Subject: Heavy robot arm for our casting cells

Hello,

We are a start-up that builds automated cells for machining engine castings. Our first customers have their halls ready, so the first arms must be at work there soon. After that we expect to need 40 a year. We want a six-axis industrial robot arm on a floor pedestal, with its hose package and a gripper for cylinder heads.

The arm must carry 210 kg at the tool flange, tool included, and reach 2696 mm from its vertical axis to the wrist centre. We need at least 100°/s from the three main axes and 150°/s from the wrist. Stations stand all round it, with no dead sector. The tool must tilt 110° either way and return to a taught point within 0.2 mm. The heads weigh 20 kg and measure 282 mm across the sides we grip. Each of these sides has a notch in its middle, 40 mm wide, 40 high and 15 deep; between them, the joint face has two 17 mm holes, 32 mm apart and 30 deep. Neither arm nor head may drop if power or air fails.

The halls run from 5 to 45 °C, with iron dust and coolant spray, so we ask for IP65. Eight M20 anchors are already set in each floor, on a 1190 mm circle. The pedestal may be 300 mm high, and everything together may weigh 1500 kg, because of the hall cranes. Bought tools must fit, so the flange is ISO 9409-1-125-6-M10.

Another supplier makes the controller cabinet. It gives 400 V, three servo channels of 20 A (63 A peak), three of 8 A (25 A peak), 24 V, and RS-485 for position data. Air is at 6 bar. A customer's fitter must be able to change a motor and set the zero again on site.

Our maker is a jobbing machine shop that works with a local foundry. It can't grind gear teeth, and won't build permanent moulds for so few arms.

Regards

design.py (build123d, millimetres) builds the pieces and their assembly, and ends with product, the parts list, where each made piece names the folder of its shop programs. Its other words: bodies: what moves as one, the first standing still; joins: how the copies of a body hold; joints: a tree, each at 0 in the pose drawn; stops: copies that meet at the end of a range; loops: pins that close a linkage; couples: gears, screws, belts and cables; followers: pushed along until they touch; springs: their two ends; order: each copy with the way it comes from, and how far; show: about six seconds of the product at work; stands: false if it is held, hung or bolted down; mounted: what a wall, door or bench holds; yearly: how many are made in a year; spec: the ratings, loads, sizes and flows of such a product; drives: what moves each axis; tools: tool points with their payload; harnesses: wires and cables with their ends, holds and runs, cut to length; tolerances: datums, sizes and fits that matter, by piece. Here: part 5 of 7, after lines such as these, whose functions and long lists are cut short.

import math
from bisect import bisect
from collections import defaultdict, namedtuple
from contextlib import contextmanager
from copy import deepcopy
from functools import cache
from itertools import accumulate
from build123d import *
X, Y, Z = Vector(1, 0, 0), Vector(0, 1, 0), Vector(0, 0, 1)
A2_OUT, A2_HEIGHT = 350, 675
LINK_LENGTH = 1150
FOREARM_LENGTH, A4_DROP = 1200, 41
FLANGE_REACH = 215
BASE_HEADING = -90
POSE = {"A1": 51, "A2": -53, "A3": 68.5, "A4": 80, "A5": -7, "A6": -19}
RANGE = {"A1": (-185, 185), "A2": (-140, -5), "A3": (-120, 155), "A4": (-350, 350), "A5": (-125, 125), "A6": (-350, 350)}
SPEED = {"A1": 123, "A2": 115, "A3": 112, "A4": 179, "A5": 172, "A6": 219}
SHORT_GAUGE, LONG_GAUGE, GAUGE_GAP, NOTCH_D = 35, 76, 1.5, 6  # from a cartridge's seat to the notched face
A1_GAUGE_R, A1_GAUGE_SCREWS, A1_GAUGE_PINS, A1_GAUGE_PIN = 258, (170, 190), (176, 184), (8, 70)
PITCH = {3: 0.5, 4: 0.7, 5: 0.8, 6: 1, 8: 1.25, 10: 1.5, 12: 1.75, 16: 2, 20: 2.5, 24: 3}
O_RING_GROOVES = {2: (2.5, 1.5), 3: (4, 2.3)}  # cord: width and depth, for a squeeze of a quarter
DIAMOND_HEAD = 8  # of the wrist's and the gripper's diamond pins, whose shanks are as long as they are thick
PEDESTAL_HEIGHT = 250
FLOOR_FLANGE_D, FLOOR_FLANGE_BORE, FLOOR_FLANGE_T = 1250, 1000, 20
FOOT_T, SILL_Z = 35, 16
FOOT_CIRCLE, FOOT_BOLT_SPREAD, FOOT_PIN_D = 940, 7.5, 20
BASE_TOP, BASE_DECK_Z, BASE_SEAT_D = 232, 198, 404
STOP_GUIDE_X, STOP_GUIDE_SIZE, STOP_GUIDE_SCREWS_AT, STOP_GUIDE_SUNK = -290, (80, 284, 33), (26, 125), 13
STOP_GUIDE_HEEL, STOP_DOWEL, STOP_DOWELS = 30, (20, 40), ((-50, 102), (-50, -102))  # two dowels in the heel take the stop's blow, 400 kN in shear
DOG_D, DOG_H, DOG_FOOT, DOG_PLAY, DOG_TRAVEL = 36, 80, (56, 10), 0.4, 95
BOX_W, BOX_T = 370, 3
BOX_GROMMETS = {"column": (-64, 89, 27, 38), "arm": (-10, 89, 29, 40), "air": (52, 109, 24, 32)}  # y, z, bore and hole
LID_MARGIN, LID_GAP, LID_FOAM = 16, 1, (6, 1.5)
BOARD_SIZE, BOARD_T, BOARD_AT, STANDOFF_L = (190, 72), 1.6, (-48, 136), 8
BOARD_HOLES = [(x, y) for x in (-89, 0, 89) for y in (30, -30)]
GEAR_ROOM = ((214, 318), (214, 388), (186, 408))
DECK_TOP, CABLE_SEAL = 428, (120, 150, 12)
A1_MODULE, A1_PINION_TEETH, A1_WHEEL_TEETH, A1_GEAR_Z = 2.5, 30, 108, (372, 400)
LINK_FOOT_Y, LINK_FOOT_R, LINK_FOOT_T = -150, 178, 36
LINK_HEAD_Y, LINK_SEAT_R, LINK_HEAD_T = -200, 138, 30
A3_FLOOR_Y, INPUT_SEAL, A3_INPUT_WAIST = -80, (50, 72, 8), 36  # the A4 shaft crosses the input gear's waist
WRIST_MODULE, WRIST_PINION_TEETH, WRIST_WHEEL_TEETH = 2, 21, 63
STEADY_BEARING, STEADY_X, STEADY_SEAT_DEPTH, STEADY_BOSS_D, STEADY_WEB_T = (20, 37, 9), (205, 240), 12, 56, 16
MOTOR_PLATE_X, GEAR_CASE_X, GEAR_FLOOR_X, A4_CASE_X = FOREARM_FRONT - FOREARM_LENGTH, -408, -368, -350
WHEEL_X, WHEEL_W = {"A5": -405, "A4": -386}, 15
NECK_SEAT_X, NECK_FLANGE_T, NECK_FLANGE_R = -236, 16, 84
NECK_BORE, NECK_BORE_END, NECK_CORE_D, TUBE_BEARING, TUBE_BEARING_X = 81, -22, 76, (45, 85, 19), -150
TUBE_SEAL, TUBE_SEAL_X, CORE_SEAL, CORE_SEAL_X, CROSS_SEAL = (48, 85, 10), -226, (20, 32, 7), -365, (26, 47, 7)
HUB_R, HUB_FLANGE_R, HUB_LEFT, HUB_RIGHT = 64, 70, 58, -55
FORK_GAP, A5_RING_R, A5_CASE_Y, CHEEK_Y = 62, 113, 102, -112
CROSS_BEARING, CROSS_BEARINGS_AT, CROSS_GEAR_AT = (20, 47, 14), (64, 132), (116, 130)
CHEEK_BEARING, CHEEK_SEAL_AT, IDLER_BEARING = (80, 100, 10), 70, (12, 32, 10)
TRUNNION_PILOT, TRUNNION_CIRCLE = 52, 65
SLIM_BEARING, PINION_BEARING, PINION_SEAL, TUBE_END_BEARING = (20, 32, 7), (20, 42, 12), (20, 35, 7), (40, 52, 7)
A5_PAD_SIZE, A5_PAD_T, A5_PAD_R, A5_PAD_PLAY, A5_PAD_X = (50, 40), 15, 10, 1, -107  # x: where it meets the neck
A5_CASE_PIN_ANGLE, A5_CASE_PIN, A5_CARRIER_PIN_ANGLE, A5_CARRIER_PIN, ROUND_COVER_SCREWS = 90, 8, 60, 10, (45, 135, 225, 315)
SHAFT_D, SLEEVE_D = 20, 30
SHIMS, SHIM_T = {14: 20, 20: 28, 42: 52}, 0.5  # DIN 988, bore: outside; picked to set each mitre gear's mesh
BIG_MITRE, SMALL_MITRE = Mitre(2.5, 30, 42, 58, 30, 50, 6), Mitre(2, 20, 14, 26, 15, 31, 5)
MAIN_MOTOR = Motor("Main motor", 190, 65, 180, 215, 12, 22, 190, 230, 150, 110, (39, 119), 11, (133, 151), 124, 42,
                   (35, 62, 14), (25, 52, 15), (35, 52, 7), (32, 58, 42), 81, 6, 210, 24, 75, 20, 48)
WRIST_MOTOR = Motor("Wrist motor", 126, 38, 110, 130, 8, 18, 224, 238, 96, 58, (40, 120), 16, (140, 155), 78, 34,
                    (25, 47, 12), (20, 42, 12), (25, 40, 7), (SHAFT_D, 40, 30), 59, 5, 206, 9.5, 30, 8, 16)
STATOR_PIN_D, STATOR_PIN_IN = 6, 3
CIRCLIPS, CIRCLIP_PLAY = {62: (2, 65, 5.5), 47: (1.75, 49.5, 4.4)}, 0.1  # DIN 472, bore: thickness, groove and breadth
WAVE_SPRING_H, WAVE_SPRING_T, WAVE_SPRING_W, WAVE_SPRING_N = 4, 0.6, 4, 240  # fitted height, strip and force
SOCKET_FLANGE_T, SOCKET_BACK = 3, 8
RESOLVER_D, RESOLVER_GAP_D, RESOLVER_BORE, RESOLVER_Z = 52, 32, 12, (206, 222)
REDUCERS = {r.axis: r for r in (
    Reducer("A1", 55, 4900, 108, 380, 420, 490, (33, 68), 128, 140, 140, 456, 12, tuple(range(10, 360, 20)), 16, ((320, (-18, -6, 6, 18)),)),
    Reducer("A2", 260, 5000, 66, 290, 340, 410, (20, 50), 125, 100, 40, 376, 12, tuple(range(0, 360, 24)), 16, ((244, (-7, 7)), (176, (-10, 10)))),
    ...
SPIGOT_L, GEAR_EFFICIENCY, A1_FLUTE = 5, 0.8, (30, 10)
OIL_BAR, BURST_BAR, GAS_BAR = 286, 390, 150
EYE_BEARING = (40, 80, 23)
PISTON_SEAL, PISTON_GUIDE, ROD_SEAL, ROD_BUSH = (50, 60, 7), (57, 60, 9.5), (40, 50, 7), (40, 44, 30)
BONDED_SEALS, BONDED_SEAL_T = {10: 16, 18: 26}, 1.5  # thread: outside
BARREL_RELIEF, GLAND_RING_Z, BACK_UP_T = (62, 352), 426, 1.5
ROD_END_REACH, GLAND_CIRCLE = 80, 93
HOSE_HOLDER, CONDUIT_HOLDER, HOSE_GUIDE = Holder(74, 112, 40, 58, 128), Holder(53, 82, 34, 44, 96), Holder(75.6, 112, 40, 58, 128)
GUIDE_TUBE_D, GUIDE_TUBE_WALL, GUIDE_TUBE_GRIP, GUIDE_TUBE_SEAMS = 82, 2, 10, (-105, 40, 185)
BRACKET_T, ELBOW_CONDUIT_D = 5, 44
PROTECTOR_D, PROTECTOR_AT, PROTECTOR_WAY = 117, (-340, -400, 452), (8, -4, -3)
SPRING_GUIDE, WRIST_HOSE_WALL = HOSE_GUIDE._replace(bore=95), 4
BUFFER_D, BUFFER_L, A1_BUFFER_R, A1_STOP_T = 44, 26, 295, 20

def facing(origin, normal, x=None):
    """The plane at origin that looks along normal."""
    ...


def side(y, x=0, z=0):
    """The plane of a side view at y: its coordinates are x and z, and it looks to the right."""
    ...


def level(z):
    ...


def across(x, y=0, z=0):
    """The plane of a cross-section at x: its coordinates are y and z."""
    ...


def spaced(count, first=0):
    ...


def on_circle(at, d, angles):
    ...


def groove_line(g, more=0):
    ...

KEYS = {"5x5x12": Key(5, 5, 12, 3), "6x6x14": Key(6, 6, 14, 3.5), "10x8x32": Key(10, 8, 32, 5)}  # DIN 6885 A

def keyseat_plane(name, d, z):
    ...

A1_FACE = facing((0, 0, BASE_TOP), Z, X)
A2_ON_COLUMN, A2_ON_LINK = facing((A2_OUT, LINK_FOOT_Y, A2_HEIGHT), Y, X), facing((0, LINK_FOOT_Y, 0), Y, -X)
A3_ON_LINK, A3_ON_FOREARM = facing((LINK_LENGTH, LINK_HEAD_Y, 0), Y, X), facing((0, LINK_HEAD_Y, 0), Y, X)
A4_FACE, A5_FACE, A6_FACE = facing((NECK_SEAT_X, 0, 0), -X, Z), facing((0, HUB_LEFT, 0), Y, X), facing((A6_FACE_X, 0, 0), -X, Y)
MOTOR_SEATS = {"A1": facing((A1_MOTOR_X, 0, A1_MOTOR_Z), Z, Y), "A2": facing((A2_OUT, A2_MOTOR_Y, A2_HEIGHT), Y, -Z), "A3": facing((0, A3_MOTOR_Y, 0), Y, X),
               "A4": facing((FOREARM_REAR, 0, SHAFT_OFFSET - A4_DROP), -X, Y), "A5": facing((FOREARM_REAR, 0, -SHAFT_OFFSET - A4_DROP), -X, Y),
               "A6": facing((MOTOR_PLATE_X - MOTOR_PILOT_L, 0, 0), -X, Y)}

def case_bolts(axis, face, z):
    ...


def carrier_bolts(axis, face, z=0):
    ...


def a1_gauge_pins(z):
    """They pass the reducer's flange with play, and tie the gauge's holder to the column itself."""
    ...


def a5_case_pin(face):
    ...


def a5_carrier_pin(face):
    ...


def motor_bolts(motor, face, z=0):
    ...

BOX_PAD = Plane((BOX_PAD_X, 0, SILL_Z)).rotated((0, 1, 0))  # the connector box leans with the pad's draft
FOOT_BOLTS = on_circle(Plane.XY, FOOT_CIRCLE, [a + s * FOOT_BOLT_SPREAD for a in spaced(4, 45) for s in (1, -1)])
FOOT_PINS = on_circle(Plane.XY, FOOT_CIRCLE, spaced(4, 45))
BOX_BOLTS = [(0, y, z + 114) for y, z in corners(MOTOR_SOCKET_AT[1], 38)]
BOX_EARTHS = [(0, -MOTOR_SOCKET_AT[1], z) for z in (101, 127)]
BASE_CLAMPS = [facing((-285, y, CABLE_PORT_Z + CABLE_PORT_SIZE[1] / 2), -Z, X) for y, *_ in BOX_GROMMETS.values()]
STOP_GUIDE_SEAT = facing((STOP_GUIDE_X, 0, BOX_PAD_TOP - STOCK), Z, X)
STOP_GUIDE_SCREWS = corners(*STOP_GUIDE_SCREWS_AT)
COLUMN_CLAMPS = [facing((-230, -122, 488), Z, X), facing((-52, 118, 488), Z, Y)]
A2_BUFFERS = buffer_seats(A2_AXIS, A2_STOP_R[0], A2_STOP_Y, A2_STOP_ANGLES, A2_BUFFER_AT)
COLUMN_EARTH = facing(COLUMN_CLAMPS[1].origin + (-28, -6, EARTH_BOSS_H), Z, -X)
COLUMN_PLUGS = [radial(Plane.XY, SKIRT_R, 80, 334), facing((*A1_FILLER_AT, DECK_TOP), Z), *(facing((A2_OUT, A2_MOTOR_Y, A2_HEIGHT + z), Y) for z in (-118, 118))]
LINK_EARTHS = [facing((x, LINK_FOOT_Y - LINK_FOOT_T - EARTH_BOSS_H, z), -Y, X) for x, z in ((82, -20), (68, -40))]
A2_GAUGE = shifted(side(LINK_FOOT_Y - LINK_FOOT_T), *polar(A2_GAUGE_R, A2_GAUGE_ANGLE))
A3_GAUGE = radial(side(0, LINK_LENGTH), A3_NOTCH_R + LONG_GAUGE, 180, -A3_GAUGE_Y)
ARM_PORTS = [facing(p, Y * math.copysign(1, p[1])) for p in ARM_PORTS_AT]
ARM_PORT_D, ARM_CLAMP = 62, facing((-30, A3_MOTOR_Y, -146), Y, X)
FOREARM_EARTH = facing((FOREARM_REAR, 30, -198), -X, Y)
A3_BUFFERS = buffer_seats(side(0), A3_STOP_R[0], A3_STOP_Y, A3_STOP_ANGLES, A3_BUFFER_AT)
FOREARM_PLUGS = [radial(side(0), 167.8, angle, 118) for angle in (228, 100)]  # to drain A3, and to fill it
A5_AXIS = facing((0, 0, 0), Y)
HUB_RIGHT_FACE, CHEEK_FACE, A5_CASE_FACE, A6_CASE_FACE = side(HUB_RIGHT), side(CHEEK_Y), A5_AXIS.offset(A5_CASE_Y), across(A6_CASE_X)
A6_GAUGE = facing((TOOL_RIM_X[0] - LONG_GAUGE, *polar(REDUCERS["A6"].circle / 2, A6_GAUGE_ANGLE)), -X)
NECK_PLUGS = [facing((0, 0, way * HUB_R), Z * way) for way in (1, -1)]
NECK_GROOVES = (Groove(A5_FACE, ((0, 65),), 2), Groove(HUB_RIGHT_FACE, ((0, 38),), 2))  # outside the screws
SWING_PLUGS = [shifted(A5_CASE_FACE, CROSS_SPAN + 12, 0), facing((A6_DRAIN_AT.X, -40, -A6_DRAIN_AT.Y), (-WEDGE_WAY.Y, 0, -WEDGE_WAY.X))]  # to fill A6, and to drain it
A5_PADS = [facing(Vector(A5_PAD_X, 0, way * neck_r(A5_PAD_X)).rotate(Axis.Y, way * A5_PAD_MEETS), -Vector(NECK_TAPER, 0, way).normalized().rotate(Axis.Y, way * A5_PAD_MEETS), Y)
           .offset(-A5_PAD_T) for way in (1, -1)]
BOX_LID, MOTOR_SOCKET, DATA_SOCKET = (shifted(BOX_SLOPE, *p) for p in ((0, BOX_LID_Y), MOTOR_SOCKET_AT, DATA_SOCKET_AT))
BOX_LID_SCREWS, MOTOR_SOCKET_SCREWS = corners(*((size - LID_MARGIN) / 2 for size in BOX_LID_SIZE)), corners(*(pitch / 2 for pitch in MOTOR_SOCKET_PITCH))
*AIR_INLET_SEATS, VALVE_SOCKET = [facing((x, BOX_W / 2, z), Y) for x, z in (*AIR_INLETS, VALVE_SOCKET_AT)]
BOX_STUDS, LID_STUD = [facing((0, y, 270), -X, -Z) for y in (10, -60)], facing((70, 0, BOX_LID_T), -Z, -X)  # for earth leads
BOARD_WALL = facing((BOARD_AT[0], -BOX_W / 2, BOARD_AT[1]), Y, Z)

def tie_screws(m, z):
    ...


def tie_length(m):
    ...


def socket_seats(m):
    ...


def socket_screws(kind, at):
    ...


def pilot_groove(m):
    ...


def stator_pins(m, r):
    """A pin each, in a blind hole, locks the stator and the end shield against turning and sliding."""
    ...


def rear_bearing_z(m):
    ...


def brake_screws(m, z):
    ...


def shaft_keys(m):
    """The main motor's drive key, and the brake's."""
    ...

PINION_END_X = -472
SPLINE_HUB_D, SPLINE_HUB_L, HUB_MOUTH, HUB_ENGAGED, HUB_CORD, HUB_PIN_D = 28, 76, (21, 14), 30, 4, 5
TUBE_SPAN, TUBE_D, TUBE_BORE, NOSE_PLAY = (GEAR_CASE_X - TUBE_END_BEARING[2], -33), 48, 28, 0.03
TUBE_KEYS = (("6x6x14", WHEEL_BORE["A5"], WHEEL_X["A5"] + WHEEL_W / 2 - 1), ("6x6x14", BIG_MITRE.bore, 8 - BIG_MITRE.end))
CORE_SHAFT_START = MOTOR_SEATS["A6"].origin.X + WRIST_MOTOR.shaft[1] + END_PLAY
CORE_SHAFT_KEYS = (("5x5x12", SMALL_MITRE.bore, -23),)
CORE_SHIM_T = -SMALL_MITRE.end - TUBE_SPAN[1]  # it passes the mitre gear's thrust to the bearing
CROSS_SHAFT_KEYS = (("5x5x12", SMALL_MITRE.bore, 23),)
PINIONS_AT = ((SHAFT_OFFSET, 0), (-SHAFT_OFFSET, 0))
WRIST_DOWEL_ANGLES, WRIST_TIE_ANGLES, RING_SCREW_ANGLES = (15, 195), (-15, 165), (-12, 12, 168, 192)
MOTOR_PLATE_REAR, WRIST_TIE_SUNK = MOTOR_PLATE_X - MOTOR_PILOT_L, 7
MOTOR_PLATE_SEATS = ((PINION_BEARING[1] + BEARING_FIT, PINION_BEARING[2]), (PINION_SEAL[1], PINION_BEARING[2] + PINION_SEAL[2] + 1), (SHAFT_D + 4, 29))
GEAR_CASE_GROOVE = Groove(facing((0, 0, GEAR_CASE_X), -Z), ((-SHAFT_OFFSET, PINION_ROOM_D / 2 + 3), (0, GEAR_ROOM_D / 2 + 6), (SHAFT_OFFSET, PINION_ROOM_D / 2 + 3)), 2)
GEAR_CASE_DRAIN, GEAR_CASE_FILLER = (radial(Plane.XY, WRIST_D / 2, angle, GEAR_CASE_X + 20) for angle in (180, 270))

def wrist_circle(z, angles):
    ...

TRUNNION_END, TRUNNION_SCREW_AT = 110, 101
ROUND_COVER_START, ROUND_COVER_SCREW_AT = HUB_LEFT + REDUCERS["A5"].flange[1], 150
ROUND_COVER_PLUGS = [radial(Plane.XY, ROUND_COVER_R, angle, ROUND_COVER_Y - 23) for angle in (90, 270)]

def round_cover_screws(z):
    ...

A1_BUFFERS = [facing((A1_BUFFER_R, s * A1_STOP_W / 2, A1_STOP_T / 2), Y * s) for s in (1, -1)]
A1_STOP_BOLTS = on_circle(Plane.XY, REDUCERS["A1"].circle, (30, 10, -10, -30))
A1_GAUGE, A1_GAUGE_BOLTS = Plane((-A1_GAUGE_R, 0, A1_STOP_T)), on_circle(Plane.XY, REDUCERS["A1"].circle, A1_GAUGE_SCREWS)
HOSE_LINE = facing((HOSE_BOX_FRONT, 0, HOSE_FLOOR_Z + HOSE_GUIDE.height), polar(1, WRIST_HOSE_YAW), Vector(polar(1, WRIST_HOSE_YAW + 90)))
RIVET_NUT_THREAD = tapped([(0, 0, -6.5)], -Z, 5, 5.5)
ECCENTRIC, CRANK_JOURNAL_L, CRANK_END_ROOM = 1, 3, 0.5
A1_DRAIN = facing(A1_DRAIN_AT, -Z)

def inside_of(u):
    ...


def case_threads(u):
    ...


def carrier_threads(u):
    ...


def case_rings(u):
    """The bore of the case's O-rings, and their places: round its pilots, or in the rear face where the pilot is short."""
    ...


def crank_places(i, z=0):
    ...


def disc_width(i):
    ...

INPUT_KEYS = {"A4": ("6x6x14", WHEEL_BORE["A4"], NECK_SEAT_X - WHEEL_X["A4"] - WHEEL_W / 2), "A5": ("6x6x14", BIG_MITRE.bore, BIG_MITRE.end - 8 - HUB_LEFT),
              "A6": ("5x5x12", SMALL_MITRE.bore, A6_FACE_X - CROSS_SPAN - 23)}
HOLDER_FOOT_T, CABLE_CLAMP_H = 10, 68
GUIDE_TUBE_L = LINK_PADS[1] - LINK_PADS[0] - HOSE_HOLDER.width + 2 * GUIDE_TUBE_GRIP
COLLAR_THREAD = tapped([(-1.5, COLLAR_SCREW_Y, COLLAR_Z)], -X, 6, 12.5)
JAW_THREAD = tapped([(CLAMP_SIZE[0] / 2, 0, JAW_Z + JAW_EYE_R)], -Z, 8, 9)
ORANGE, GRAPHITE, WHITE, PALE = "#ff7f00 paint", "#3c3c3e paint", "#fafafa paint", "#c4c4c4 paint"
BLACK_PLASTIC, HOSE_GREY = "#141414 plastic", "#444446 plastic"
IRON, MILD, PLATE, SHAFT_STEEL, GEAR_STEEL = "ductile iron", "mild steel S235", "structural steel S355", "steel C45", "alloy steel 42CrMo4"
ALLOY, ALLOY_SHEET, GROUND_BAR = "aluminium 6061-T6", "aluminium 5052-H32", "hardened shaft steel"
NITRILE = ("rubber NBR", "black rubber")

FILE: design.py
MOTORS = {axis: MAIN_MOTOR if axis in ("A1", "A2", "A3") else WRIST_MOTOR for axis in POSE}
MADE = (
    (MILD, WHITE, "Floor flange", "Top ring"), (MILD, PALE, "Pedestal drum", "Connector lid"), ("FR4", "green", "Resolver board"),
    (IRON, GRAPHITE, "Base frame"), (IRON, ORANGE, "Rotating column", "Link arm", "Wrist neck", "Swing housing"), ("aluminium A356", ORANGE, "Forearm"),
    (MILD, GRAPHITE, "Connector box", "Connector hood", "Side bracket", "Well bracket", "Hose eye"),
    (ALLOY, GRAPHITE, *(f"{size} motor {part}" for size in ("Main", "Wrist") for part in ("flange", "housing", "cap"))),
    (ALLOY, "aluminium", "Hose rest", "Main motor shield", "Wrist motor shield", "Cheek spacer", "Gripper post"),
    (GROUND_BAR, "steel", "Connecting shaft"), (GEAR_STEEL, "steel", "Spline hub"),
    (SHAFT_STEEL, "steel", "Main motor shaft", "Wrist motor shaft", "Coupling sleeve", "A5 drive tube", "A6 core shaft",
     "Tool flange", "Piston", "Jaw bar"),
    (GEAR_STEEL, "steel", "A1 pinion", "A4 pinion", "A5 pinion", "A4 wheel", "A5 wheel", "Cross shaft", "Idler gear", "Wrist trunnion", "Tail pin"),
    (GEAR_STEEL, ORANGE, "Rod pin"), (GROUND_BAR, "chrome", "Piston rod"), (MILD, ORANGE, "Link cap"),
    (GEAR_STEEL, ORANGE, "A1 stop"), (MILD, ORANGE, "A1 gauge holder"), (MILD, "blackened steel", "A4 gauge block"), (ALLOY_SHEET, GRAPHITE, "Hatch cover"),
    (PLATE, GRAPHITE, "Stop guide"), (GEAR_STEEL, "blackened steel", "Trailing stop"),
    (ALLOY, ORANGE, "Wrist motor plate", "Wrist gear case", "Round cover", "Oval cover"), ("ASA", BLACK_PLASTIC, "Neck ring half", "Notched ring half"),
    (PLATE, GRAPHITE, "Cylinder eye", "Cylinder bottom", "Cylinder barrel", "Oil manifold", "Cylinder gland"),
    (ALLOY_SHEET, "aluminium", "Hose box floor"), (ALLOY_SHEET, GRAPHITE, "Right box wall", "Left box wall", "Hose box lid"), (ALLOY, GRAPHITE, "Cover lug"),
    ("spring steel", "steel", "Return spring"),
    (ALLOY, "#6a66e0 paint", "Gripper adapter"), (ALLOY, "#8a1a72 paint", "Gripper plate"), (ALLOY, "#8f8f14 paint", "Nest plate"),
    (ALLOY, "aluminium", "Shaft guard"), ("spring steel", "steel", "Shaft spring"))
PIECES = {name: {"folder": name.lower().replace(" ", "_"), "material": material, "finish": finish} for material, finish, *names in MADE for name in names}


def buy(name, sold_as, material="steel", finish=None, **more):
    PIECES[name] = {"bought": sold_as, "material": material, "finish": finish or material, **more}
    return name


def stud(d, pitch, length, start=0):
    return [{"male": True, "d": d, "pitch": pitch, "from": [0, 0, -start], "to": [0, 0, -start - length]}]


def threads_of(holes):
    return [{"male": False, "d": h.tap, "pitch": h.pitch, "from": list(h.at), "to": list(h.at + h.along * h.thread)} for h in holes]


def sized(sizes, by="x"):
    return by.join(str(size) for size in sizes)

BEARINGS = {MAIN_MOTOR.front: "deep groove ball bearing 6007-2Z C3, 35 x 62 x 14", MAIN_MOTOR.rear: "deep groove ball bearing 6205-2Z C3, 25 x 52 x 15",
            WRIST_MOTOR.front: "deep groove ball bearing 6005-2Z C3, 25 x 47 x 12", PINION_BEARING: "deep groove ball bearing 6004-2Z C3, 20 x 42 x 12",
            CROSS_BEARING: "deep groove ball bearing 6204 C3, 20 x 47 x 14", IDLER_BEARING: "deep groove ball bearing 6201 C4, 12 x 32 x 10",
            TUBE_BEARING: "deep groove ball bearing 6209 C3, 45 x 85 x 19",
            EYE_BEARING: "spherical roller bearing 22208 with shields, 40 x 80 x 23, 90 kN", SLIM_BEARING: "open ball bearing 61804 C3, 20 x 32 x 7",
            TUBE_END_BEARING: "thin section bearing 40 x 52 x 7, radial, C3, 3.4 kN", CHEEK_BEARING: "thin section bearing 80 x 100 x 10, radial, C3, 15 kN",
            STEADY_BEARING: "sealed deep groove ball bearing 61904-2RZ, 20 x 37 x 9"}
REDUCER_MASS_SHARES = {"case": 0.31, "carrier": 0.33}  # the rest is in its discs, cranks, gears and bearings
MOTOR_PARTS = ("stator", "winding", "rotor", "brake", "brake plate", "brake disc")
MOTOR_PART_GRAMS = {MAIN_MOTOR: (3700, 1400, 4950, 2800, 170, 450), WRIST_MOTOR: (1680, 960, 1040, 1120, 68, 180)}


def list_drive_parts():
    for u in REDUCERS.values():
        for part in ("case", "carrier", "disc", "crank", "bearing", "seal", "O-ring", "input"):
            name = buy(f"{u.axis} reducer {part}", f"two-stage cycloidal reducer {u.flange_d} mm, {u.ratio}:1, {u.torque} Nm, with main bearings and seals",
                       *(NITRILE if part in ("seal", "O-ring") else ("steel", ORANGE if part == "case" else None)))
            if part in REDUCER_MASS_SHARES:
                PIECES[name]["grams"] = round(1000 * u.kg * REDUCER_MASS_SHARES[part])
            if holes := {"case": case_threads(u), "carrier": carrier_threads(u)}.get(part):
                PIECES[name]["threads"] = threads_of(holes)
    for m, masses in MOTOR_PART_GRAMS.items():
        kit = f"frameless servo motor {m.stator_d} x {m.stack[1] - m.stack[0]}, 400 V {m.amps} A, {m.rated} Nm, peak {m.peak} Nm, 5000 rpm, with temperature sensor"
        brake = f"spring-applied holding brake {m.brake_d} mm, 24 V 24 W, {m.holding} Nm, with hardened friction plate"
        for part, grams in zip(MOTOR_PARTS, masses):
            buy(f"{m.name} {part}", brake if "brake" in part else kit, "copper" if part == "winding" else "steel", grams=grams)
        buy(f"Circlip {m.front[1]}", f"internal circlip DIN472 {m.front[1]} x {CIRCLIPS[m.front[1]][0]}", "spring steel", "blackened steel", flexible=True)
        buy(f"Wave spring {m.rear[1]}", f"wave washer for bearing preload, for a {m.rear[1]} bore, {WAVE_SPRING_N} N at {WAVE_SPRING_H} high", "spring steel", "steel", flexible=True)
        buy(f"{m.name} tie bolt", f"motor through bolt M{m.tie}, {tie_length(m)} long, socket head", finish="blackened steel",
            threads=stud(m.tie, PITCH[m.tie], 24, tie_length(m) - 24))
    for part, grams in (("stator", 130), ("rotor", 70)):
        buy(f"Resolver {part}", "frameless resolver size 21, 7 V 8 kHz", grams=grams)
    for name, g in (("Large mitre gear", BIG_MITRE), ("Small mitre gear", SMALL_MITRE)):
        buy(name, f"mitre bevel gear, module {g.module}, {g.teeth} teeth, bore {g.bore} with keyway, case-hardened steel")


def list_fittings():
    buy("Straight socket", "M23 panel socket, straight, M20x1.5, 630 V 20 A, earth contact on its shell", "brass", "nickel", threads=stud(20, 1.5, 13))
    buy("Power socket", "M40 motor socket, straight, sealed flange 40 x 40, 630 V 70 A, earth and screen contacts on its shell", "zinc", "nickel")
    buy("Signal socket", "M23 motor socket, straight, sealed flange 28 x 28, 160 V 7 A, screen contact on its shell", "brass", "nickel")
    buy("Angled socket", "M17 motor socket, angled, sealed flange 28 x 28, 630 V 14 A, earth and screen contacts on its shell", "zinc", "nickel", grams=70)
    buy("Motor cable socket", "heavy-duty bulkhead socket size 24B, six motor modules with screen terminals on the frame, 690 V 40 A, sealed flange", "aluminium", PALE)
    buy("Air inlet", "bulkhead push-in fitting for 12 mm hose, M16x1.5", "brass", "nickel", threads=stud(16, 1.5, 20))
    buy("Standoff", "STANDOFF M3x8")
    buy("Clinch nut", "CLINCH M6")
    buy("Earth stud", "STUD M6x12")
    buy("Spring pin", f"slotted spring pin ISO8752 {HUB_PIN_D} x {SPLINE_HUB_D}", finish="blackened steel")
    buy("Set screw", "ISO4026 M8x8", finish="blackened steel")
    buy("Rivet nut", "blind rivet nut M5, flat head, sheet 0.5-3, steel", finish="zinc steel", threads=threads_of(RIVET_NUT_THREAD))
    buy("Lid foam", f"self-adhesive EPDM foam gasket tape {sized(LID_FOAM, ' x ')}", "foam", "black rubber")
    buy("A5 pad", f"polyurethane buffer pad {sized(A5_PAD_SIZE, ' x ')} x {A5_PAD_T}, 95 Shore A", "polyurethane rubber", "#ff7f00 plastic")
    buy("Buffer", "polyurethane stop buffer 44 x 26, 92 Shore A, with M8 stud", "polyurethane rubber", "#ff7f00 plastic", threads=stud(8, 1.25, 9))
    buy("Oil plug", "magnetic oil plug, headless, M18x1.5, with thread sealant", finish="zinc steel", threads=stud(18, 1.5, 10, 1))
    buy("Small oil plug", "magnetic oil plug, headless, M10x1, with thread sealant", finish=ORANGE, threads=stud(10, 1, 8, 1))
    buy("Rupture plug", f"rupture disc plug M18x1.5 with a baffled outlet, bursts at {BURST_BAR} bar", finish="blackened steel", threads=stud(18, 1.5, 12))
    buy("Filling coupling", "self-sealing hydraulic filling coupling M18x1.5 with cap, 400 bar, connectable under pressure", finish="blackened steel", threads=stud(18, 1.5, 12))
    buy("Accumulator", f"hydraulic diaphragm accumulator 1.0 l, 400 bar, nitrogen at {GAS_BAR} bar, M18x1.5", finish=GRAPHITE, grams=4800, threads=stud(18, 1.5, 12))
    buy("Pressure gauge", "back entry pressure gauge 50 mm, 0 to 400 bar, M10x1", finish=GRAPHITE, grams=140, threads=stud(10, 1, 10))
    rod_end = "heavy rod end, bore 30, male M24x2, lined, 68 kN, with spacer bushes"
    buy("Rod end", rod_end, finish=GRAPHITE, threads=stud(24, 2, 35, ROD_END_REACH))
    buy("Rod end ball", rod_end)
    for name, size in (("Piston seal", PISTON_SEAL), ("Rod seal", ROD_SEAL)):
        buy(name, f"hydraulic {name.lower()} {sized(size, ' x ')}, polyurethane u-cup, 400 bar", "polyurethane rubber", "blue")
    buy("Piston guide", f"piston guide tape, bronze-filled PTFE, cut to a ring {sized(PISTON_GUIDE, ' x ')}", "PTFE", "brown plastic", flexible=True)
    buy("Rod bush", f"steel-backed PTFE plain bush {sized(ROD_BUSH, ' x ')}")
    buy("Rod wiper", f"press-in rod wiper {sized(ROD_SEAL, ' x ')}, nbr", *NITRILE)
    buy("Gland back-up ring", f"split PTFE back-up ring for a 71 x 3 O-ring, {BACK_UP_T} thick", "PTFE", "white plastic", flexible=True)
    buy("Bearing washer", "large washer DIN9021 M16, 17 x 50 x 3")
    buy("Eye cap", "bearing end cap 80, press-in", "HDPE", HOSE_GREY)
    for name, h in (("Hose holder", HOSE_HOLDER), ("Conduit holder", CONDUIT_HOLDER), ("Hose guide", HOSE_GUIDE), ("Spring guide", SPRING_GUIDE)):
        buy(name, f"dress pack {name.lower()}, bore {h.bore}", "PA6", BLACK_PLASTIC)
    buy("Guide tube", f"dress pack guide tube {GUIDE_TUBE_D} x {GUIDE_TUBE_L}", "PA6", HOSE_GREY)
    buy("Hose protector", "dress pack ball protector, bore 74", "PA6", HOSE_GREY)
    buy("Hose bush", "conduit grommet, bore 74, for an 86 hole", "rubber EPDM", "black rubber")
    buy("Cable bush", "split cable grommet, bore 26, for a 62 hole", "rubber EPDM", "black rubber")
    buy("Conduit bush", f"conduit grommet, bore {ELBOW_CONDUIT_D}, for a {ARM_PORT_D} hole", "rubber EPDM", "black rubber")
    for kind, (*_, bore, hole) in BOX_GROMMETS.items():
        grade, rubber = ("", "rubber EPDM") if kind == "air" else ("conductive EMC ", "silicone")
        buy(f"Box {kind} bush", f"split {grade}multi-cable grommet, for a bundle of {bore} and a {hole} hole", rubber, "black rubber")
    for bore in (29, 27, 24, 19):
        buy(f"Cable clamp {bore}", f"rubber-lined cable clamp {bore} on an M8 stem", finish="zinc steel", grams=100, threads=stud(8, 1.25, 12))
    buy("Wrist hose", "dress pack wrist hose 75 x 1480 with two air lines, a three-core lead and self-sealing couplings", "PA6", HOSE_GREY, grams=2400)
    buy("Hose ring", "dress pack two-piece hose clamp, bore 75", "PA6", BLACK_PLASTIC)
    buy("Flange collar", "dress pack flange clamp 160 with stalk", "aluminium", "#8c8c8c paint", threads=threads_of(COLLAR_THREAD))
    buy("Stalk cap", "tube plug 30, domed", "HDPE", "#10b030 plastic")
    buy("Wrist holder", "dress pack wrist holder, bore 76, with couplings and a clamp for a 30 stalk", "PA6", "#242424 plastic")
    clamp = "pneumatic power clamp, air cylinder bore 50 with toggle, 6 bar, 160 Nm"
    buy("Clamp body", clamp, "aluminium", "#d8d8d8 paint", grams=2300)
    buy("Clamp arm", clamp, grams=800, threads=threads_of(JAW_THREAD))
    buy("Gripper valve", "5/2 double solenoid valve, bistable, 24 V 2 W, with push-in ports for 6 mm hose", "aluminium", grams=220)


# ================================================================ Assembly aids
class Site(namedtuple("Site", "body frame")):
    """A place on one of the bodies."""

    def at(self, place):
        return self._replace(frame=self.frame * (place.location if isinstance(place, Plane) else place))

    def on(self, body):
        return self._replace(body=body)

    def up(self, z):
        return self.at(Pos(0, 0, z))

    def turned(self, angle):
        return self.at(Rot(0, 0, angle))

    def over(self):
        return self.at(Rot(180, 0, 0))

    def each(self, places, normal=Z):
        return [self.at(p if isinstance(p, Plane) else facing(p, normal)) for p in places]

    def point(self, p=(0, 0, 0)):
        return [round(v, 3) for v in (self.frame * Pos(Vector(p))).position]

    def way(self, v=Z):
        return [round(c, 6) for c in (self.frame * Pos(Vector(v))).position - self.frame.position]


BASE = Site("base", Pos(0, 0, PEDESTAL_HEIGHT) * Rot(0, 0, BASE_HEADING))
COLUMN = BASE.turned(POSE["A1"]).on("column")
LINK = COLUMN.at(Pos(A2_OUT, 0, A2_HEIGHT) * Rot(0, POSE["A2"], 0)).on("link arm")
FOREARM = LINK.at(Pos(LINK_LENGTH, 0, 0) * Rot(0, POSE["A3"], 0)).on("forearm")
WRIST = FOREARM.at(Pos(FOREARM_LENGTH, 0, -A4_DROP))
NECK = WRIST.at(Rot(POSE["A4"], 0, 0)).on("neck")
SWING = NECK.at(Rot(0, POSE["A5"], 0)).on("swing")
FLANGE = SWING.at(Rot(POSE["A6"], 0, 0)).on("flange")
GRIPPER = FLANGE.at(across(FLANGE_REACH))
WRIST_AXIS = WRIST.at(facing((0, 0, 0), X, Z))
BOX, PROTECTOR = BASE.at(BOX_PAD), COLUMN.at(facing(PROTECTOR_AT, Vector(PROTECTOR_WAY).normalized()))
WRIST_HOSE = FOREARM.at(HOSE_LINE).on("wrist hose")

PLACES, BODIES, ORDER = defaultdict(list), defaultdict(list), [[]]
JOINS, JOINTS, COUPLES, DRIVES, LOOPS, STOPS, SPRINGS, WIRED, HOLDS, EARTHS = [], [], [], [], [], [], [], {}, {}, {}
FOLLOWERS, FLOWS, LUG_T = [], [], 1


def copy_at(name, site):
    PLACES[name].append(site.frame)
    BODIES[site.body].append(f"{name}-{len(PLACES[name])}")
    return BODIES[site.body][-1]


def step(copies, site, moves, **more):
    """A step of the order. moves: the way out of its place, as the site sees it."""
    way = {"path": [site.way(m) for m in moves]} if moves[1:] else {"from": site.way(moves[0].normalized()), "travel": moves[0].length} if moves else {}
    last = ORDER[-1][-1] if ORDER[-1] else {}
    if more.pop("with_last", False) and all(last.get(word) == value for word, value in way.items()):
        last["put"] += copies
    else:
        ORDER[-1].append({"put": list(copies), **way, **more})


def join(copy, **others):
    JOINS.extend([copy, other, kind] for kind, them in others.items() for other in ([them] if isinstance(them, str) else them))


def put(name, site, *moves, **joins):
    return put_all(name, [site], *moves, **joins)[0]


def put_all(name, sites, *moves, singly=False, **joins):
    copies = [copy_at(name, site) for site in sites]
    for copy, site in zip(copies, sites):
        step([copy], site, moves, with_last=copy != copies[0] and not singly)
        join(copy, **joins)
    return copies


def put_unit(parts, *moves):
    """The parts (name, site) of one bought unit."""
    copies = [copy_at(*part) for part in parts]
    step(copies, parts[0][1], moves)
    return copies


@contextmanager
def group(name, site, *moves, **more):
    """What is built aside, and then put on as one."""
    ORDER.append([])
    yield
    steps = ORDER.pop()
    ORDER[-1].append({"group": name, "steps": steps})
    step([f"@{name}"], site, moves, **more)


def screws(size, length, site, heads, normal=Z, singly=False, moves=()):
    """Class 12.9 on the reducers and the stops, 10.9 elsewhere; tightened to torque, with thread locker."""
    name = buy(f"Screw M{size}x{length}", f"ISO4762 M{size}x{length}", finish="blackened steel")
    return put_all(name, site.each(heads, normal), *(moves or [Z * (length + 10)]), singly=singly)


def lock_nuts(size, sites, *moves):
    return put_all(buy(f"Lock nut M{size}", f"ISO10511 M{size}"), sites, *moves)


# Dowels, keys, bushes, seals and clinched fasteners are sold oversize for their seats, and drawn at the seat's size
def dowels(d, length, site, feet, seat_in):
    return put_all(buy(f"Dowel {d}x{length}", f"ISO2338 {d}x{length}"), site.each(feet), Z * (length + 20), press=seat_in)


def diamond_pin(d, site, mouth, seat_in, normal=Z):
    """It stands out of a hole's mouth. Its relief faces the site's axis, where the pilot lies, or beyond which the round dowel does."""
    name = buy(f"Diamond pin {d}x{d + DIAMOND_HEAD}", f"diamond dowel pin {d} n6 x {d + DIAMOND_HEAD}, hardened and ground")
    put(name, site.at(facing(mouth, normal, Vector(mouth.X, mouth.Y).normalized())).up(-d), Z * 36, press=seat_in)


def keys(seats, site, shaft):
    for name, d, z in seats:
        put(buy(f"Key {name}", f"parallel key DIN6885 A {sized(KEYS[name][:3], ' x ')}, steel C45"), site.at(keyseat_plane(name, d, z)), Z * 16, press=shaft)


def bearing(size, site, outer_body, move, shaft=None, housing=None):
    """Gives the copies of the inner and the outer ring."""
    parts = [("inner ring", site), ("outer ring", site.on(outer_body))]
    rings = put_unit([(buy(f"Bearing {sized(size)} {part}", BEARINGS[size]), at) for part, at in parts], move)
    for ring, seat_in in zip(rings, (shaft, housing)):
        join(ring, press=seat_in or [])
    return rings


def seal(size, site, housing, travel=50, rubber="NBR"):
    """The motors' seals and the A3 input's run fast and hot, and are of FKM."""
    name = buy(f"Shaft seal {sized(size)}", f"rotary shaft seal {sized(size, ' x ')}, type A, {rubber.lower()}", f"rubber {rubber}", "black rubber")
    return put(name, site, Z * travel, press=housing)


def parting_seal(size, site, housing, travel):
    """It has oil on both sides, and so two lips."""
    put(buy(f"Parting seal {sized(size)}", f"rotary shaft seal {sized(size, ' x ')}, two opposed lips, nbr", *NITRILE), site, Z * travel, press=housing)


def shim(bore, site, t=SHIM_T):
    put(buy(f"Shim {bore}", f"shim ring DIN988 {bore} x {SHIMS[bore]}, pack of {t}"), site, Z * -40)


def o_ring(bore, cord, site, name=None):
    put(buy(name or f"O-ring {bore}x{cord}", f"nbr O-ring, {cord} cord, {round(math.pi * (bore + cord))} long" if name else f"ORING {bore}x{cord}", *NITRILE), site, Z * 70)


def groove_ring(g, site, name=None):
    bore = round(groove_line(g).outer_wire().length / math.pi - g.cord)
    o_ring(bore, g.cord, site.at(g.at).up(g.gap - O_RING_GROOVES[g.cord][1] / 2), name)


def bonded_seal(d, site):
    """Gives the site of what is screwed down on it."""
    sold_as = f"steel sealing washer with nitrile lip, {d + 0.7} x {BONDED_SEALS[d]} x {BONDED_SEAL_T}, 400 bar"
    put_unit([(buy(f"Bonded seal M{d} ring", sold_as, finish="zinc steel"), site), (buy(f"Bonded seal M{d} lip", sold_as, *NITRILE), site)], Z * 30)
    return site.up(BONDED_SEAL_T)


def earth_screw(tag, site, size=6):
    """Its locking washer bears on one ring lug, which lies on bare metal and whose wire leaves along the site's x."""
    name = buy(f"Earth screw M{size}", f"earthing screw M{size}, socket head, with captive toothed conical locking washer", finish="zinc steel", threads=stud(size, PITCH[size], 2 * size))
    EARTHS[tag] = (put(name, site.up(LUG_T), Z * (2 * size + 10)), size, site)


def earth_stud(tag, site, sheet, t):
    EARTHS[tag] = (put("Earth stud", site, Z * -30, press=sheet), 6, site.up(t))


def fittings(site, buffers=(), plugs=(), small_plugs=()):
    for name, seats in (("Buffer", buffers), ("Oil plug", plugs), ("Small oil plug", small_plugs)):
        put_all(name, site.each(seats), Z * 20)


def gauge(site, reach=LONG_GAUGE):
    name = "Gauge cartridge" if reach == LONG_GAUGE else "Short gauge cartridge"
    put(buy(name, f"mastering gauge cartridge M8 with cap, reach {reach}, stroke 5", finish=ORANGE, threads=stud(8, 1.25, 8)), site, Z * (reach + 2))


def cable_clamp(tag, bore, site, *moves):
    HOLDS[tag] = {"by": put(f"Cable clamp {bore}", site, *moves), "at": site.point((0, 0, CABLE_CLAMP_H)), "along": site.way(X)}


def bush(tag, kind, site, wall):
    HOLDS[tag] = {"by": put(kind, site, Z * 40, press=wall), "at": site.point(), "along": site.way()}


def hinge(site, on, name=None, **more):
    JOINTS.append({"name": name or site.body, "type": "hinge", "on": on, "moves": site.body, "at": site.point(), "axis": site.way(), **more})


def couple(follows, drive, ratio, *between, **more):
    COUPLES.append({"follows": follows, "drive": drive, "ratio": ratio, "between": list(between), **more})


def meshed(site, teeth, mate, mate_teeth):
    """The site, turned until a gap of its gear faces a tooth of its mate."""
    def heading(a, b):
        p = (a.frame.inverse() * b.up(30).frame).position
        return math.degrees(math.atan2(p.Y, p.X))
    return site.turned(heading(site, mate) - (180 - heading(mate, site) * mate_teeth) / teeth)


# ================================================================ Drives
WRIST_STAGE = WRIST_WHEEL_TEETH / WRIST_PINION_TEETH
FIRST_STAGE = {"A1": A1_WHEEL_TEETH / A1_PINION_TEETH, "A4": WRIST_STAGE, "A5": WRIST_STAGE}
TURNS_WITH = {"A5": {"with": "A4"}, "A6": {"with": "A5"}}  # the A6 motor turns with A4 as well
Gearing, Wired = namedtuple("Gearing", "case carrier input"), namedtuple("Wired", "site winding brake resolver sockets")


def main_axis(axis, site, on):
    """Its range is the controller's. On A1, A2, A3 and A5 a buffer meets its stop one to three degrees further on.
    The stops hold the drive's peak and an overrun at jog speed; from full speed the controller and the brakes stop the arm."""
    hinge(site, on.body, axis, range=[end - POSE[axis] for end in RANGE[axis]])


def reducer(axis, case, carrier, shaft, move):
    i = inside_of(REDUCERS[axis])
    parts = [("case", case), ("carrier", carrier), ("input", shaft), ("seal", case.up(3)), ("bearing", case.up(i.plate - i.bearing)), ("bearing", case.up(i.discs_end)),
             ("disc", carrier.at(Pos(ECCENTRIC, 0, i.plate))), ("disc", carrier.at(Pos(-ECCENTRIC, 0, i.plate + disc_width(i)))),
             *(("crank", at) for at in carrier.each(crank_places(i))), *(("O-ring", case.up(z)) for z in case_rings(REDUCERS[axis])[1])]
    return Gearing(*put_unit([(f"{axis} reducer {part}", at) for part, at in parts], move)[:3])


def motor(axis, site, rotor):
    """Builds a servomotor on the bench, and gives its shaft."""
    m = MOTORS[axis]
    flange = put(f"{m.name} flange", site)
    seal(m.seal, site.up(m.flange_t - m.front[2] - 1).over(), flange, -50, "FKM")  # its lip faces the gear oil
    with group(f"{axis} rotor", site, Z * 100):
        shaft = put(f"{m.name} shaft", rotor)
        magnets = put(f"{m.name} rotor", rotor, Z * -190, press=shaft)
        bearing(m.front, rotor.up(m.flange_t - m.front[2]), site.body, Z * -100, shaft, flange)
        bearing(m.rear, rotor.up(rear_bearing_z(m)), site.body, Z * 110, shaft)
        keys(shaft_keys(m)[-1:], rotor, shaft)
    step([copy_at(f"Circlip {m.front[1]}", site.up(m.flange_t))], site, (), in_place="opened")  # it waits on the shaft, behind the bearing
    with group(f"{axis} stator", site, Z * 220):
        housing = put(f"{m.name} housing", site)
        stator, winding = put_unit([(f"{m.name} stator", site), (f"{m.name} winding", site)], Z * -130)
        join(stator, press=housing)
        put(f"{m.name} shield", site, Z * 100, press=housing)
        put(f"Wave spring {m.rear[1]}", site.up(rear_bearing_z(m) + m.rear[2]), Z * -150)
        dowels(STATOR_PIN_D, 20 if m == MAIN_MOTOR else 16, site, [facing(p, X) for p in stator_pins(m, m.stator_d / 2 - STATOR_PIN_IN)], housing)
    brake, disc, _ = put_unit([(f"{m.name} brake", site), (f"{m.name} brake disc", rotor), (f"{m.name} brake plate", site)], Z * 90)
    join(disc, press=shaft)
    screws(5, round(m.brake_l + 8, -1), site, brake_screws(m, m.shield[1] + m.brake_l))
    put("Resolver rotor", rotor.up(RESOLVER_Z[0]), Z * 40, press=shaft)
    with group(f"{axis} motor cap", site, Z * 60):
        resolver = put("Resolver stator", site.up(RESOLVER_Z[0]), Z * -50, glue=put(f"{m.name} cap", site))
    put_all(f"{m.name} tie bolt", site.each(tie_screws(m, m.length)), Z * m.length)
    sockets = []
    for kind, at in socket_seats(m):
        place = site.at(at).turned(180 * (axis in ("A4", "A5")))
        sockets.append((put(kind.name, place, Z * 30), place, kind))
        screws(3, 10, place, socket_screws(kind, level(SOCKET_FLANGE_T)))
    WIRED[axis] = Wired(site, winding, brake, resolver, sockets)
    keys(shaft_keys(m)[:-1], rotor, shaft)
    groove_ring(pilot_groove(m), site)
    gain = REDUCERS[axis].ratio * FIRST_STAGE.get(axis, 1) * GEAR_EFFICIENCY
    DRIVES.append({"joint": axis, "by": [winding, magnets], "rated": min(int(m.rated * gain), REDUCERS[axis].torque),
                   "peak": min(int(m.peak * gain), 2.5 * REDUCERS[axis].torque), "speed": SPEED[axis], "brake": True, **TURNS_WITH.get(axis, {})})
    return shaft


def motor_screws(axis, site, length):
    screws(MOTORS[axis].screw, length, site, motor_bolts(MOTORS[axis], Plane.XY, MOTORS[axis].flange_t))


# ================================================================ Assembly, from the base out
def fit_base():
    put("Base frame", BASE)
    for (kind, (_, _, bore, _)), at in zip(BOX_GROMMETS.items(), BASE.each(BASE_CLAMPS)):
        cable_clamp(f"base {kind}", bore, at, Z * 16, X * -140)
    with group("connector box", BOX, X * -60):
        box = put("Connector box", BOX)
        put_all("Standoff", BOX.at(BOARD_WALL).each(BOARD_HOLES), Z * -20, press=box)
        for tag, at in zip(("socket stud", "lid stud"), BOX.each(BOX_STUDS)):
            earth_stud(tag, at, box, BOX_T)
        hood = put("Connector hood", BOX, X * -200, weld=box)
        put_all("Rivet nut", BOX.at(BOX_LID).each(BOX_LID_SCREWS), Z * 30, crimp=hood)  # their necks fold behind the sheet
        for kind, (y, z, *_) in BOX_GROMMETS.items():
            bush(f"box {kind}", f"Box {kind} bush", BOX.at(across(0, y, z)), box)  # a hole for each cable, drawn as one bore
    screws(8, 16, BOX, [Vector(p) - X * BOX_T for p in BOX_BOLTS], -X)
    for k, p in enumerate(BOX_EARTHS, 1):
        earth_screw(f"base earth {k}", BOX.at(facing(Vector(p) - X * BOX_T, -X, Y)), 8)
    board = BOX.at(BOARD_WALL).up(STANDOFF_L)
    put("Resolver board", board, Z * 40, Y * -200)
    screws(3, 6, board.up(BOARD_T), BOARD_HOLES, moves=(Z * 50, Y * -200))
    put("Motor cable socket", BOX.at(MOTOR_SOCKET), Z * 40)
    screws(4, 12, BOX.at(MOTOR_SOCKET).up(4), MOTOR_SOCKET_SCREWS)
    from_slope, from_side = (Z * 30, Y * 150, Z * -150), (Z * 200, X * -200)
    lock_nuts(4, BOX.at(MOTOR_SOCKET).over().up(BOX_T).each(MOTOR_SOCKET_SCREWS), *from_slope)
    for name, d, seats, moves in (("Straight socket", 20, [DATA_SOCKET], from_slope), ("Straight socket", 20, [VALVE_SOCKET], from_side), ("Air inlet", 16, AIR_INLET_SEATS, from_side)):
        put_all(name, BOX.each(seats), Z * 40)
        put_all(buy(f"Thin nut M{d}", f"ISO4035 M{d}x1.5"), [at.over().up(BOX_T) for at in BOX.each(seats)], *moves)


def fit_trailing_stop():
    """The column's buffers push it across the base's rear, so that A1 goes a little past a half turn each way.
    The guide is screwed down first; then the dowels' holes are reamed through it into the base frame."""
    site = BASE.at(STOP_GUIDE_SEAT)
    dog, guide = put("Trailing stop", site.on("trailing stop"), Z * 40), put("Stop guide", site, Z * 100)
    screws(12, 40, site.up(STOP_GUIDE_SIZE[2] - STOP_GUIDE_SUNK), STOP_GUIDE_SCREWS)
    sold_as = f"hardened dowel pin ISO8735 {sized(STOP_DOWEL, ' m6 x ')}, with a thread to draw it"
    put_all(buy(f"Hardened dowel {sized(STOP_DOWEL)}", sold_as), site.up(-STOP_DOWEL[1] / 2).each(STOP_DOWELS), Z * 70, press=("Base frame-1", guide))
    JOINTS.append({"name": "trailing stop", "type": "slide", "on": BASE.body, "moves": "trailing stop", "at": site.point(), "axis": site.way(Y), "range": [-DOG_TRAVEL, DOG_TRAVEL]})
    STOPS.extend({"joint": "trailing stop", "at": at, "between": [dog, guide]} for at in (-DOG_TRAVEL, DOG_TRAVEL))
    FOLLOWERS.append({"joint": "trailing stop", "between": [dog, "Buffer-1", "Buffer-2"], "pushed": True})


def fit_column():
    face, seat_of_motor = COLUMN.at(A1_FACE), COLUMN.at(MOTOR_SEATS["A1"])
    centre_gear, rotor, stop = face.on("A1 centre gear"), seat_of_motor.on("A1 rotor"), face.up(REDUCERS["A1"].flange[0] - A1_STOP_T)
    with group("column", COLUMN, Z * 60):
        column = put("Rotating column", COLUMN)
        seal(CABLE_SEAL, COLUMN.up(GEAR_ROOM[-1][1] + CABLE_SEAL[2]).over(), column, 150)
        dowels(*A1_GAUGE_PIN, stop, [facing(p, -Z) for p in a1_gauge_pins(A1_GAUGE_PIN[1])], column)
        gearing = reducer("A1", face, BASE.at(A1_FACE), centre_gear, Z * -160)
        plain = [a for a in REDUCERS["A1"].angles[2:-2] if a not in A1_GAUGE_SCREWS]
        screws(12, 60, face, on_circle(level(REDUCERS["A1"].flange[0]), REDUCERS["A1"].circle, plain), -Z)
        put("A1 stop", stop, Z * -50)
        put("A1 gauge holder", stop, Z * -50)
        screws(12, 80, stop, A1_STOP_BOLTS + A1_GAUGE_BOLTS, -Z)
        gauge(stop.at(A1_GAUGE), SHORT_GAUGE)
        fittings(stop, A1_BUFFERS)
    screws(16, 60, BASE, carrier_bolts("A1", level(BASE_DECK_Z + 1)), -Z)
    put("Oil plug", BASE.at(A1_FACE).at(A1_DRAIN), Z * 60)
    fittings(COLUMN, A2_BUFFERS, COLUMN_PLUGS)
    cable_clamp("column right", 29, COLUMN.at(COLUMN_CLAMPS[0]), Z * 40, Y * 70, Z * 240)
    cable_clamp("column left", 27, COLUMN.at(COLUMN_CLAMPS[1]), Z * 40, X * -90, Z * 280)
    earth_screw("column earth", COLUMN.at(COLUMN_EARTH))
    with group("A1 motor", seat_of_motor, Z * 380):
        pinion = put("A1 pinion", rotor, Z * -70, press=motor("A1", seat_of_motor, rotor))
    motor_screws("A1", seat_of_motor, 40)
    main_axis("A1", face, BASE)
    hinge(centre_gear, COLUMN.body)
    hinge(rotor, COLUMN.body)
    couple(centre_gear.body, "A1", -REDUCERS["A1"].ratio, gearing.input, gearing.case, unit=True)
    couple(rotor.body, centre_gear.body, -FIRST_STAGE["A1"], pinion, gearing.input)


def fit_pedestal():
    with group("pedestal", BASE, Z * -60):
        drum = put("Pedestal drum", BASE.up(FLOOR_FLANGE_T - PEDESTAL_HEIGHT), Z * 40, weld=put("Floor flange", BASE.up(-PEDESTAL_HEIGHT)))
        ring, feet = put("Top ring", BASE, Z * 40, weld=drum), BASE.up(FOOT_T - 58)
        dowels(FOOT_PIN_D, 60, feet, FOOT_PINS[:1], ring)
        put(buy("Diamond pin", f"diamond dowel pin {FOOT_PIN_D} n6 x 60, hardened and ground"), feet.at(facing(FOOT_PINS[2], Z, FOOT_PINS[2].normalized())), Z * 80, press=ring)
    put_all(buy("Washer M24", "ISO7089 M24", finish="blackened steel"), BASE.up(FOOT_T - 1).each(FOOT_BOLTS), Z * 20, singly=True)
    put_all(buy("Bolt M24x65", "ISO4017 M24x65", finish="blackened steel"), BASE.up(FOOT_T + 3).each(FOOT_BOLTS), Z * 80, singly=True)


def fit_axial_motor(axis, link, gearing, ratio, driver, screw_length):
    """A motor whose keyed shaft slides straight into its reducer's input gear."""
    site = link.at(MOTOR_SEATS[axis])
    rotor = site.on(f"{axis} rotor")
    with group(f"{axis} motor", site, Z * 220):
        motor(axis, site, rotor)
    motor_screws(axis, site, screw_length)
    hinge(rotor, link.body)
    couple(rotor.body, axis, ratio, gearing.input, driver, unit=True)

def fit_link_arm():
    face, u = COLUMN.at(A2_ON_COLUMN), REDUCERS["A2"]
    gearing = reducer("A2", face, LINK.at(A2_ON_LINK), face.turned(90).on("A2 rotor"), Z * -300)
    screws(12, 50, face, case_bolts("A2", Plane.XY, u.flange[0]), -Z)
    put("Link arm", LINK, Y * -160)
    screws(16, 60, LINK, carrier_bolts("A2", A2_ON_LINK, 1 - LINK_FOOT_T), -Y)
    for k, at in enumerate(LINK.each(LINK_EARTHS), 1):
        earth_screw(f"link earth {k}", at)
    for at in LINK.each([A2_GAUGE, A3_GAUGE]):
        gauge(at)
    main_axis("A2", LINK.at(A2_ON_LINK), COLUMN)
    fit_axial_motor("A2", COLUMN, gearing, u.ratio, gearing.carrier, 35)


def fit_forearm():
    face, u = FOREARM.at(A3_ON_FOREARM), REDUCERS["A3"]
    with group("forearm", FOREARM, Y * 80):
        arm = put("Forearm", FOREARM)
        put_all("Shaft guard", WRIST_AXIS.up(-FOREARM_LENGTH).each(PINIONS_AT), Z * -900, glue=arm)
        seal(INPUT_SEAL, FOREARM.at(side(A3_FLOOR_Y + INPUT_SEAL[2])), arm, 140, "FKM")
        gearing = reducer("A3", face, LINK.at(A3_ON_LINK), face.on("A3 rotor"), Z * -290)
        screws(10, 45, face, case_bolts("A3", Plane.XY, u.flange[0]), -Z)
        fittings(FOREARM, A3_BUFFERS, FOREARM_PLUGS)
        for tag, kind, at in zip(("right port", "left port"), ("Conduit bush", "Cable bush"), FOREARM.each(ARM_PORTS)):
            bush(tag, kind, at, arm)
        cable_clamp("elbow", 19, FOREARM.at(ARM_CLAMP), Z * 20)
        earth_screw("forearm earth", FOREARM.at(FOREARM_EARTH))
    screws(16, 55, LINK, carrier_bolts("A3", A3_ON_LINK, 1 - LINK_HEAD_T), -Y)
    main_axis("A3", face, LINK)
    fit_axial_motor("A3", FOREARM, gearing, -u.ratio, gearing.case, 45)


def wrist_shaft(axis):
    """The line of the A4 or A5 motor, with its x up."""
    return WRIST_AXIS.at(Pos(PINIONS_AT[axis == "A5"])).on(f"{axis} rotor")


def fit_wrist_input():
    """The neck with its two inner shafts, and the gears and the motor behind it. Gives the shafts' sites and mitre gears."""
    face, neck = WRIST.at(A4_FACE), put("Wrist neck", NECK)
    diamond_pin(A5_CARRIER_PIN, NECK.at(A5_FACE), *a5_carrier_pin(Plane.XY), neck)
    hollow_shaft, tube, core = WRIST_AXIS.on("A4 input"), WRIST_AXIS.on("A5 tube"), WRIST_AXIS.on("A6 rotor")
    with group("inner shafts", tube, Z * -260):
        drive_tube = put("A5 drive tube", tube)
        bearing(TUBE_BEARING, tube.up(TUBE_BEARING_X), NECK.body, Z * 140, drive_tube, neck)
        shim(BIG_MITRE.bore, tube.over().up(BIG_MITRE.end))
        keys(TUBE_KEYS[1:], tube, drive_tube)
        tube_gear = put("Large mitre gear", tube.over(), Z * -40, press=drive_tube)
        with group("core shaft", core, Z * 400):
            core_shaft = put("A6 core shaft", core)
            join(bearing(SLIM_BEARING, core.up(TUBE_SPAN[1] - SLIM_BEARING[2]), tube.body, Z * 40, core_shaft)[1], glue=drive_tube)
            shim(SHAFT_D, core.over().up(SMALL_MITRE.end), CORE_SHIM_T)
            keys(CORE_SHAFT_KEYS, core, core_shaft)
            core_gear = put("Small mitre gear", core.over(), Z * -30, press=core_shaft)
        parting_seal(CORE_SEAL, tube.up(CORE_SEAL_X + CORE_SEAL[2]).over(), drive_tube, 80)
    parting_seal(TUBE_SEAL, WRIST_AXIS.on(NECK.body).up(TUBE_SEAL_X + TUBE_SEAL[2]).over(), neck, 220)
    o_ring(REDUCERS["A4"].spigot - 5, 2.5, NECK.at(A4_FACE).up(-SPIGOT_L - 1))
    gearing = reducer("A4", face, NECK.at(A4_FACE), face.on(hollow_shaft.body), Z * 200)
    screws(8, 35, NECK, carrier_bolts("A4", A4_FACE, 1 - NECK_FLANGE_T), X, singly=True)
    keys([INPUT_KEYS["A4"]], face.on(hollow_shaft.body), gearing.input)
    keys(TUBE_KEYS[:1], tube, drive_tube)
    case = put("Wrist gear case", WRIST_AXIS, Z * -90)
    fittings(WRIST_AXIS, plugs=[GEAR_CASE_DRAIN], small_plugs=[GEAR_CASE_FILLER])
    round_at, diamond_at = wrist_circle(GEAR_CASE_X, WRIST_DOWEL_ANGLES)
    dowels(6, 16, WRIST_AXIS.up(8), [facing(round_at, -Z)], case)
    diamond_pin(6, WRIST_AXIS, diamond_at, case, -Z)
    put("A4 wheel", hollow_shaft.up(WHEEL_X["A4"]), Z * -60, press=gearing.input)
    put("A5 wheel", tube.up(WHEEL_X["A5"]), Z * -40, press=drive_tube)
    bearing(TUBE_END_BEARING, tube.up(TUBE_SPAN[0]), FOREARM.body, Z * -30, drive_tube)
    for axis in ("A4", "A5"):
        with group(f"{axis} pinion", line := wrist_shaft(axis), Z * -80):
            pinion = put(f"{axis} pinion", line)
            bearing(SLIM_BEARING, line.up(GEAR_FLOOR_X), FOREARM.body, Z * 30, pinion, case)
            bearing(PINION_BEARING, line.up(GEAR_CASE_X - PINION_BEARING[2]), FOREARM.body, Z * -80, pinion)
    groove_ring(GEAR_CASE_GROOVE, WRIST_AXIS, "Gear case O-ring")
    with group("motor plate", WRIST_AXIS, Z * -90):
        plate = put("Wrist motor plate", WRIST_AXIS)
        for at in WRIST_AXIS.up(GEAR_CASE_X - MOTOR_PLATE_SEATS[1][1]).each(PINIONS_AT):
            seal(PINION_SEAL, at, plate)
    screws(6, 85, WRIST_AXIS, wrist_circle(MOTOR_PLATE_X + WRIST_TIE_SUNK, WRIST_TIE_ANGLES), -Z)
    for axis in ("A4", "A5"):
        grease_ring(wrist_shaft(axis).up(PINION_END_X))
    seat_of_motor = WRIST.at(MOTOR_SEATS["A6"])
    put("Coupling sleeve", core.up(CORE_SHAFT_START), Z * -90, glue=core_shaft)
    with group("A6 motor", seat_of_motor, Z * 120):
        motor("A6", seat_of_motor, core.up(MOTOR_PLATE_REAR).over())
    motor_screws("A6", seat_of_motor, 35)
    main_axis("A4", NECK.at(A4_FACE).over(), FOREARM)
    hinge(hollow_shaft.up(A4_CASE_X), FOREARM.body)
    hinge(tube.up(TUBE_BEARING_X), NECK.body)
    couple(hollow_shaft.body, "A4", REDUCERS["A4"].ratio, gearing.input, gearing.carrier, unit=True)
    return (tube, tube_gear), (core, core_gear)


def fit_cross_shaft(site, housing, body):
    """The front one brings its seal along, which a forked plate under the gear presses flush with the cheek."""
    with group(site.body, site, Z * 130):
        shaft = put("Cross shaft", site)
        bearing(IDLER_BEARING, site.up(CROSS_BEARINGS_AT[1]), SWING.body, Z * 20, shaft, "Oval cover-1")
        if body == SWING.body:
            parting_seal(CROSS_SEAL, site.on(body).up(-CHEEK_Y).over(), housing, 110)
        bearing(CROSS_BEARING, site.up(CROSS_BEARINGS_AT[0]), body, Z * -80, shaft, housing)
        shim(SMALL_MITRE.bore, site.up(SMALL_MITRE.end))
        keys(CROSS_SHAFT_KEYS, site, shaft)
        return shaft, put("Small mitre gear", site, Z * -30, press=shaft)


def fit_swing(tube, tube_gear):
    """The fork, with the A5 reducer in one cheek and a bearing in the other."""
    u, cheek = REDUCERS["A5"], NECK.at(side(0))
    for groove in NECK_GROOVES:
        groove_ring(groove, NECK)
    fittings(NECK, small_plugs=NECK_PLUGS)
    with group("swing housing", SWING, Y * 5, X * 220):  # it slides on a little to the left, to pass over the neck's pin
        swing = put("Swing housing", SWING)
        put_all("A5 pad", SWING.each(A5_PADS), Z * 40, glue=swing)
        fittings(SWING, small_plugs=SWING_PLUGS)
        diamond_pin(A5_CASE_PIN, SWING.at(A5_CASE_FACE), *a5_case_pin(Plane.XY), swing)
    shaft = meshed(NECK.at(A5_AXIS).on("A5 input"), BIG_MITRE.teeth, tube.over(), BIG_MITRE.teeth)
    with group("A5 reducer", shaft, Z * 130):
        gearing = reducer("A5", SWING.at(A5_FACE), NECK.at(A5_FACE), shaft.up(HUB_LEFT), Z * 20)
        shim(BIG_MITRE.bore, shaft.up(BIG_MITRE.end))
        keys([INPUT_KEYS["A5"]], shaft.up(HUB_LEFT), gearing.input)
        gear = put("Large mitre gear", shaft, Z * -40, press=gearing.input)
    screws(u.bolt, 85, NECK, carrier_bolts("A5", A5_FACE, inside_of(u).carrier_end), Y)
    screws(u.screw, 35, SWING, case_bolts("A5", A5_FACE, u.flange[1]), Y)
    put("Round cover", SWING.at(A5_AXIS), Z * 50)
    screws(5, 40, SWING.at(A5_AXIS), round_cover_screws(ROUND_COVER_SCREW_AT))
    fittings(SWING.at(A5_AXIS), small_plugs=ROUND_COVER_PLUGS)
    trunnion = put("Wrist trunnion", cheek, Z * 100)
    screws(6, 55, cheek, on_circle(level(TRUNNION_SCREW_AT), TRUNNION_CIRCLE, spaced(4, 45)))
    seal(CHEEK_BEARING, SWING.at(side(-CHEEK_SEAL_AT)), swing, 70)
    bearing(CHEEK_BEARING, cheek.up(CHEEK_SEAL_AT + CHEEK_BEARING[2]), SWING.body, Z * 60, trunnion)
    put("Cheek spacer", SWING.at(side(0)), Z * 40)
    gauge(SWING.at(A6_GAUGE))
    main_axis("A5", SWING.at(A5_AXIS), NECK)
    hinge(shaft.up(HUB_LEFT), NECK.body)
    couple(shaft.body, "A5", -u.ratio, gearing.input, gearing.case, unit=True)
    couple(tube.body, shaft.body, 1, tube_gear, gear)
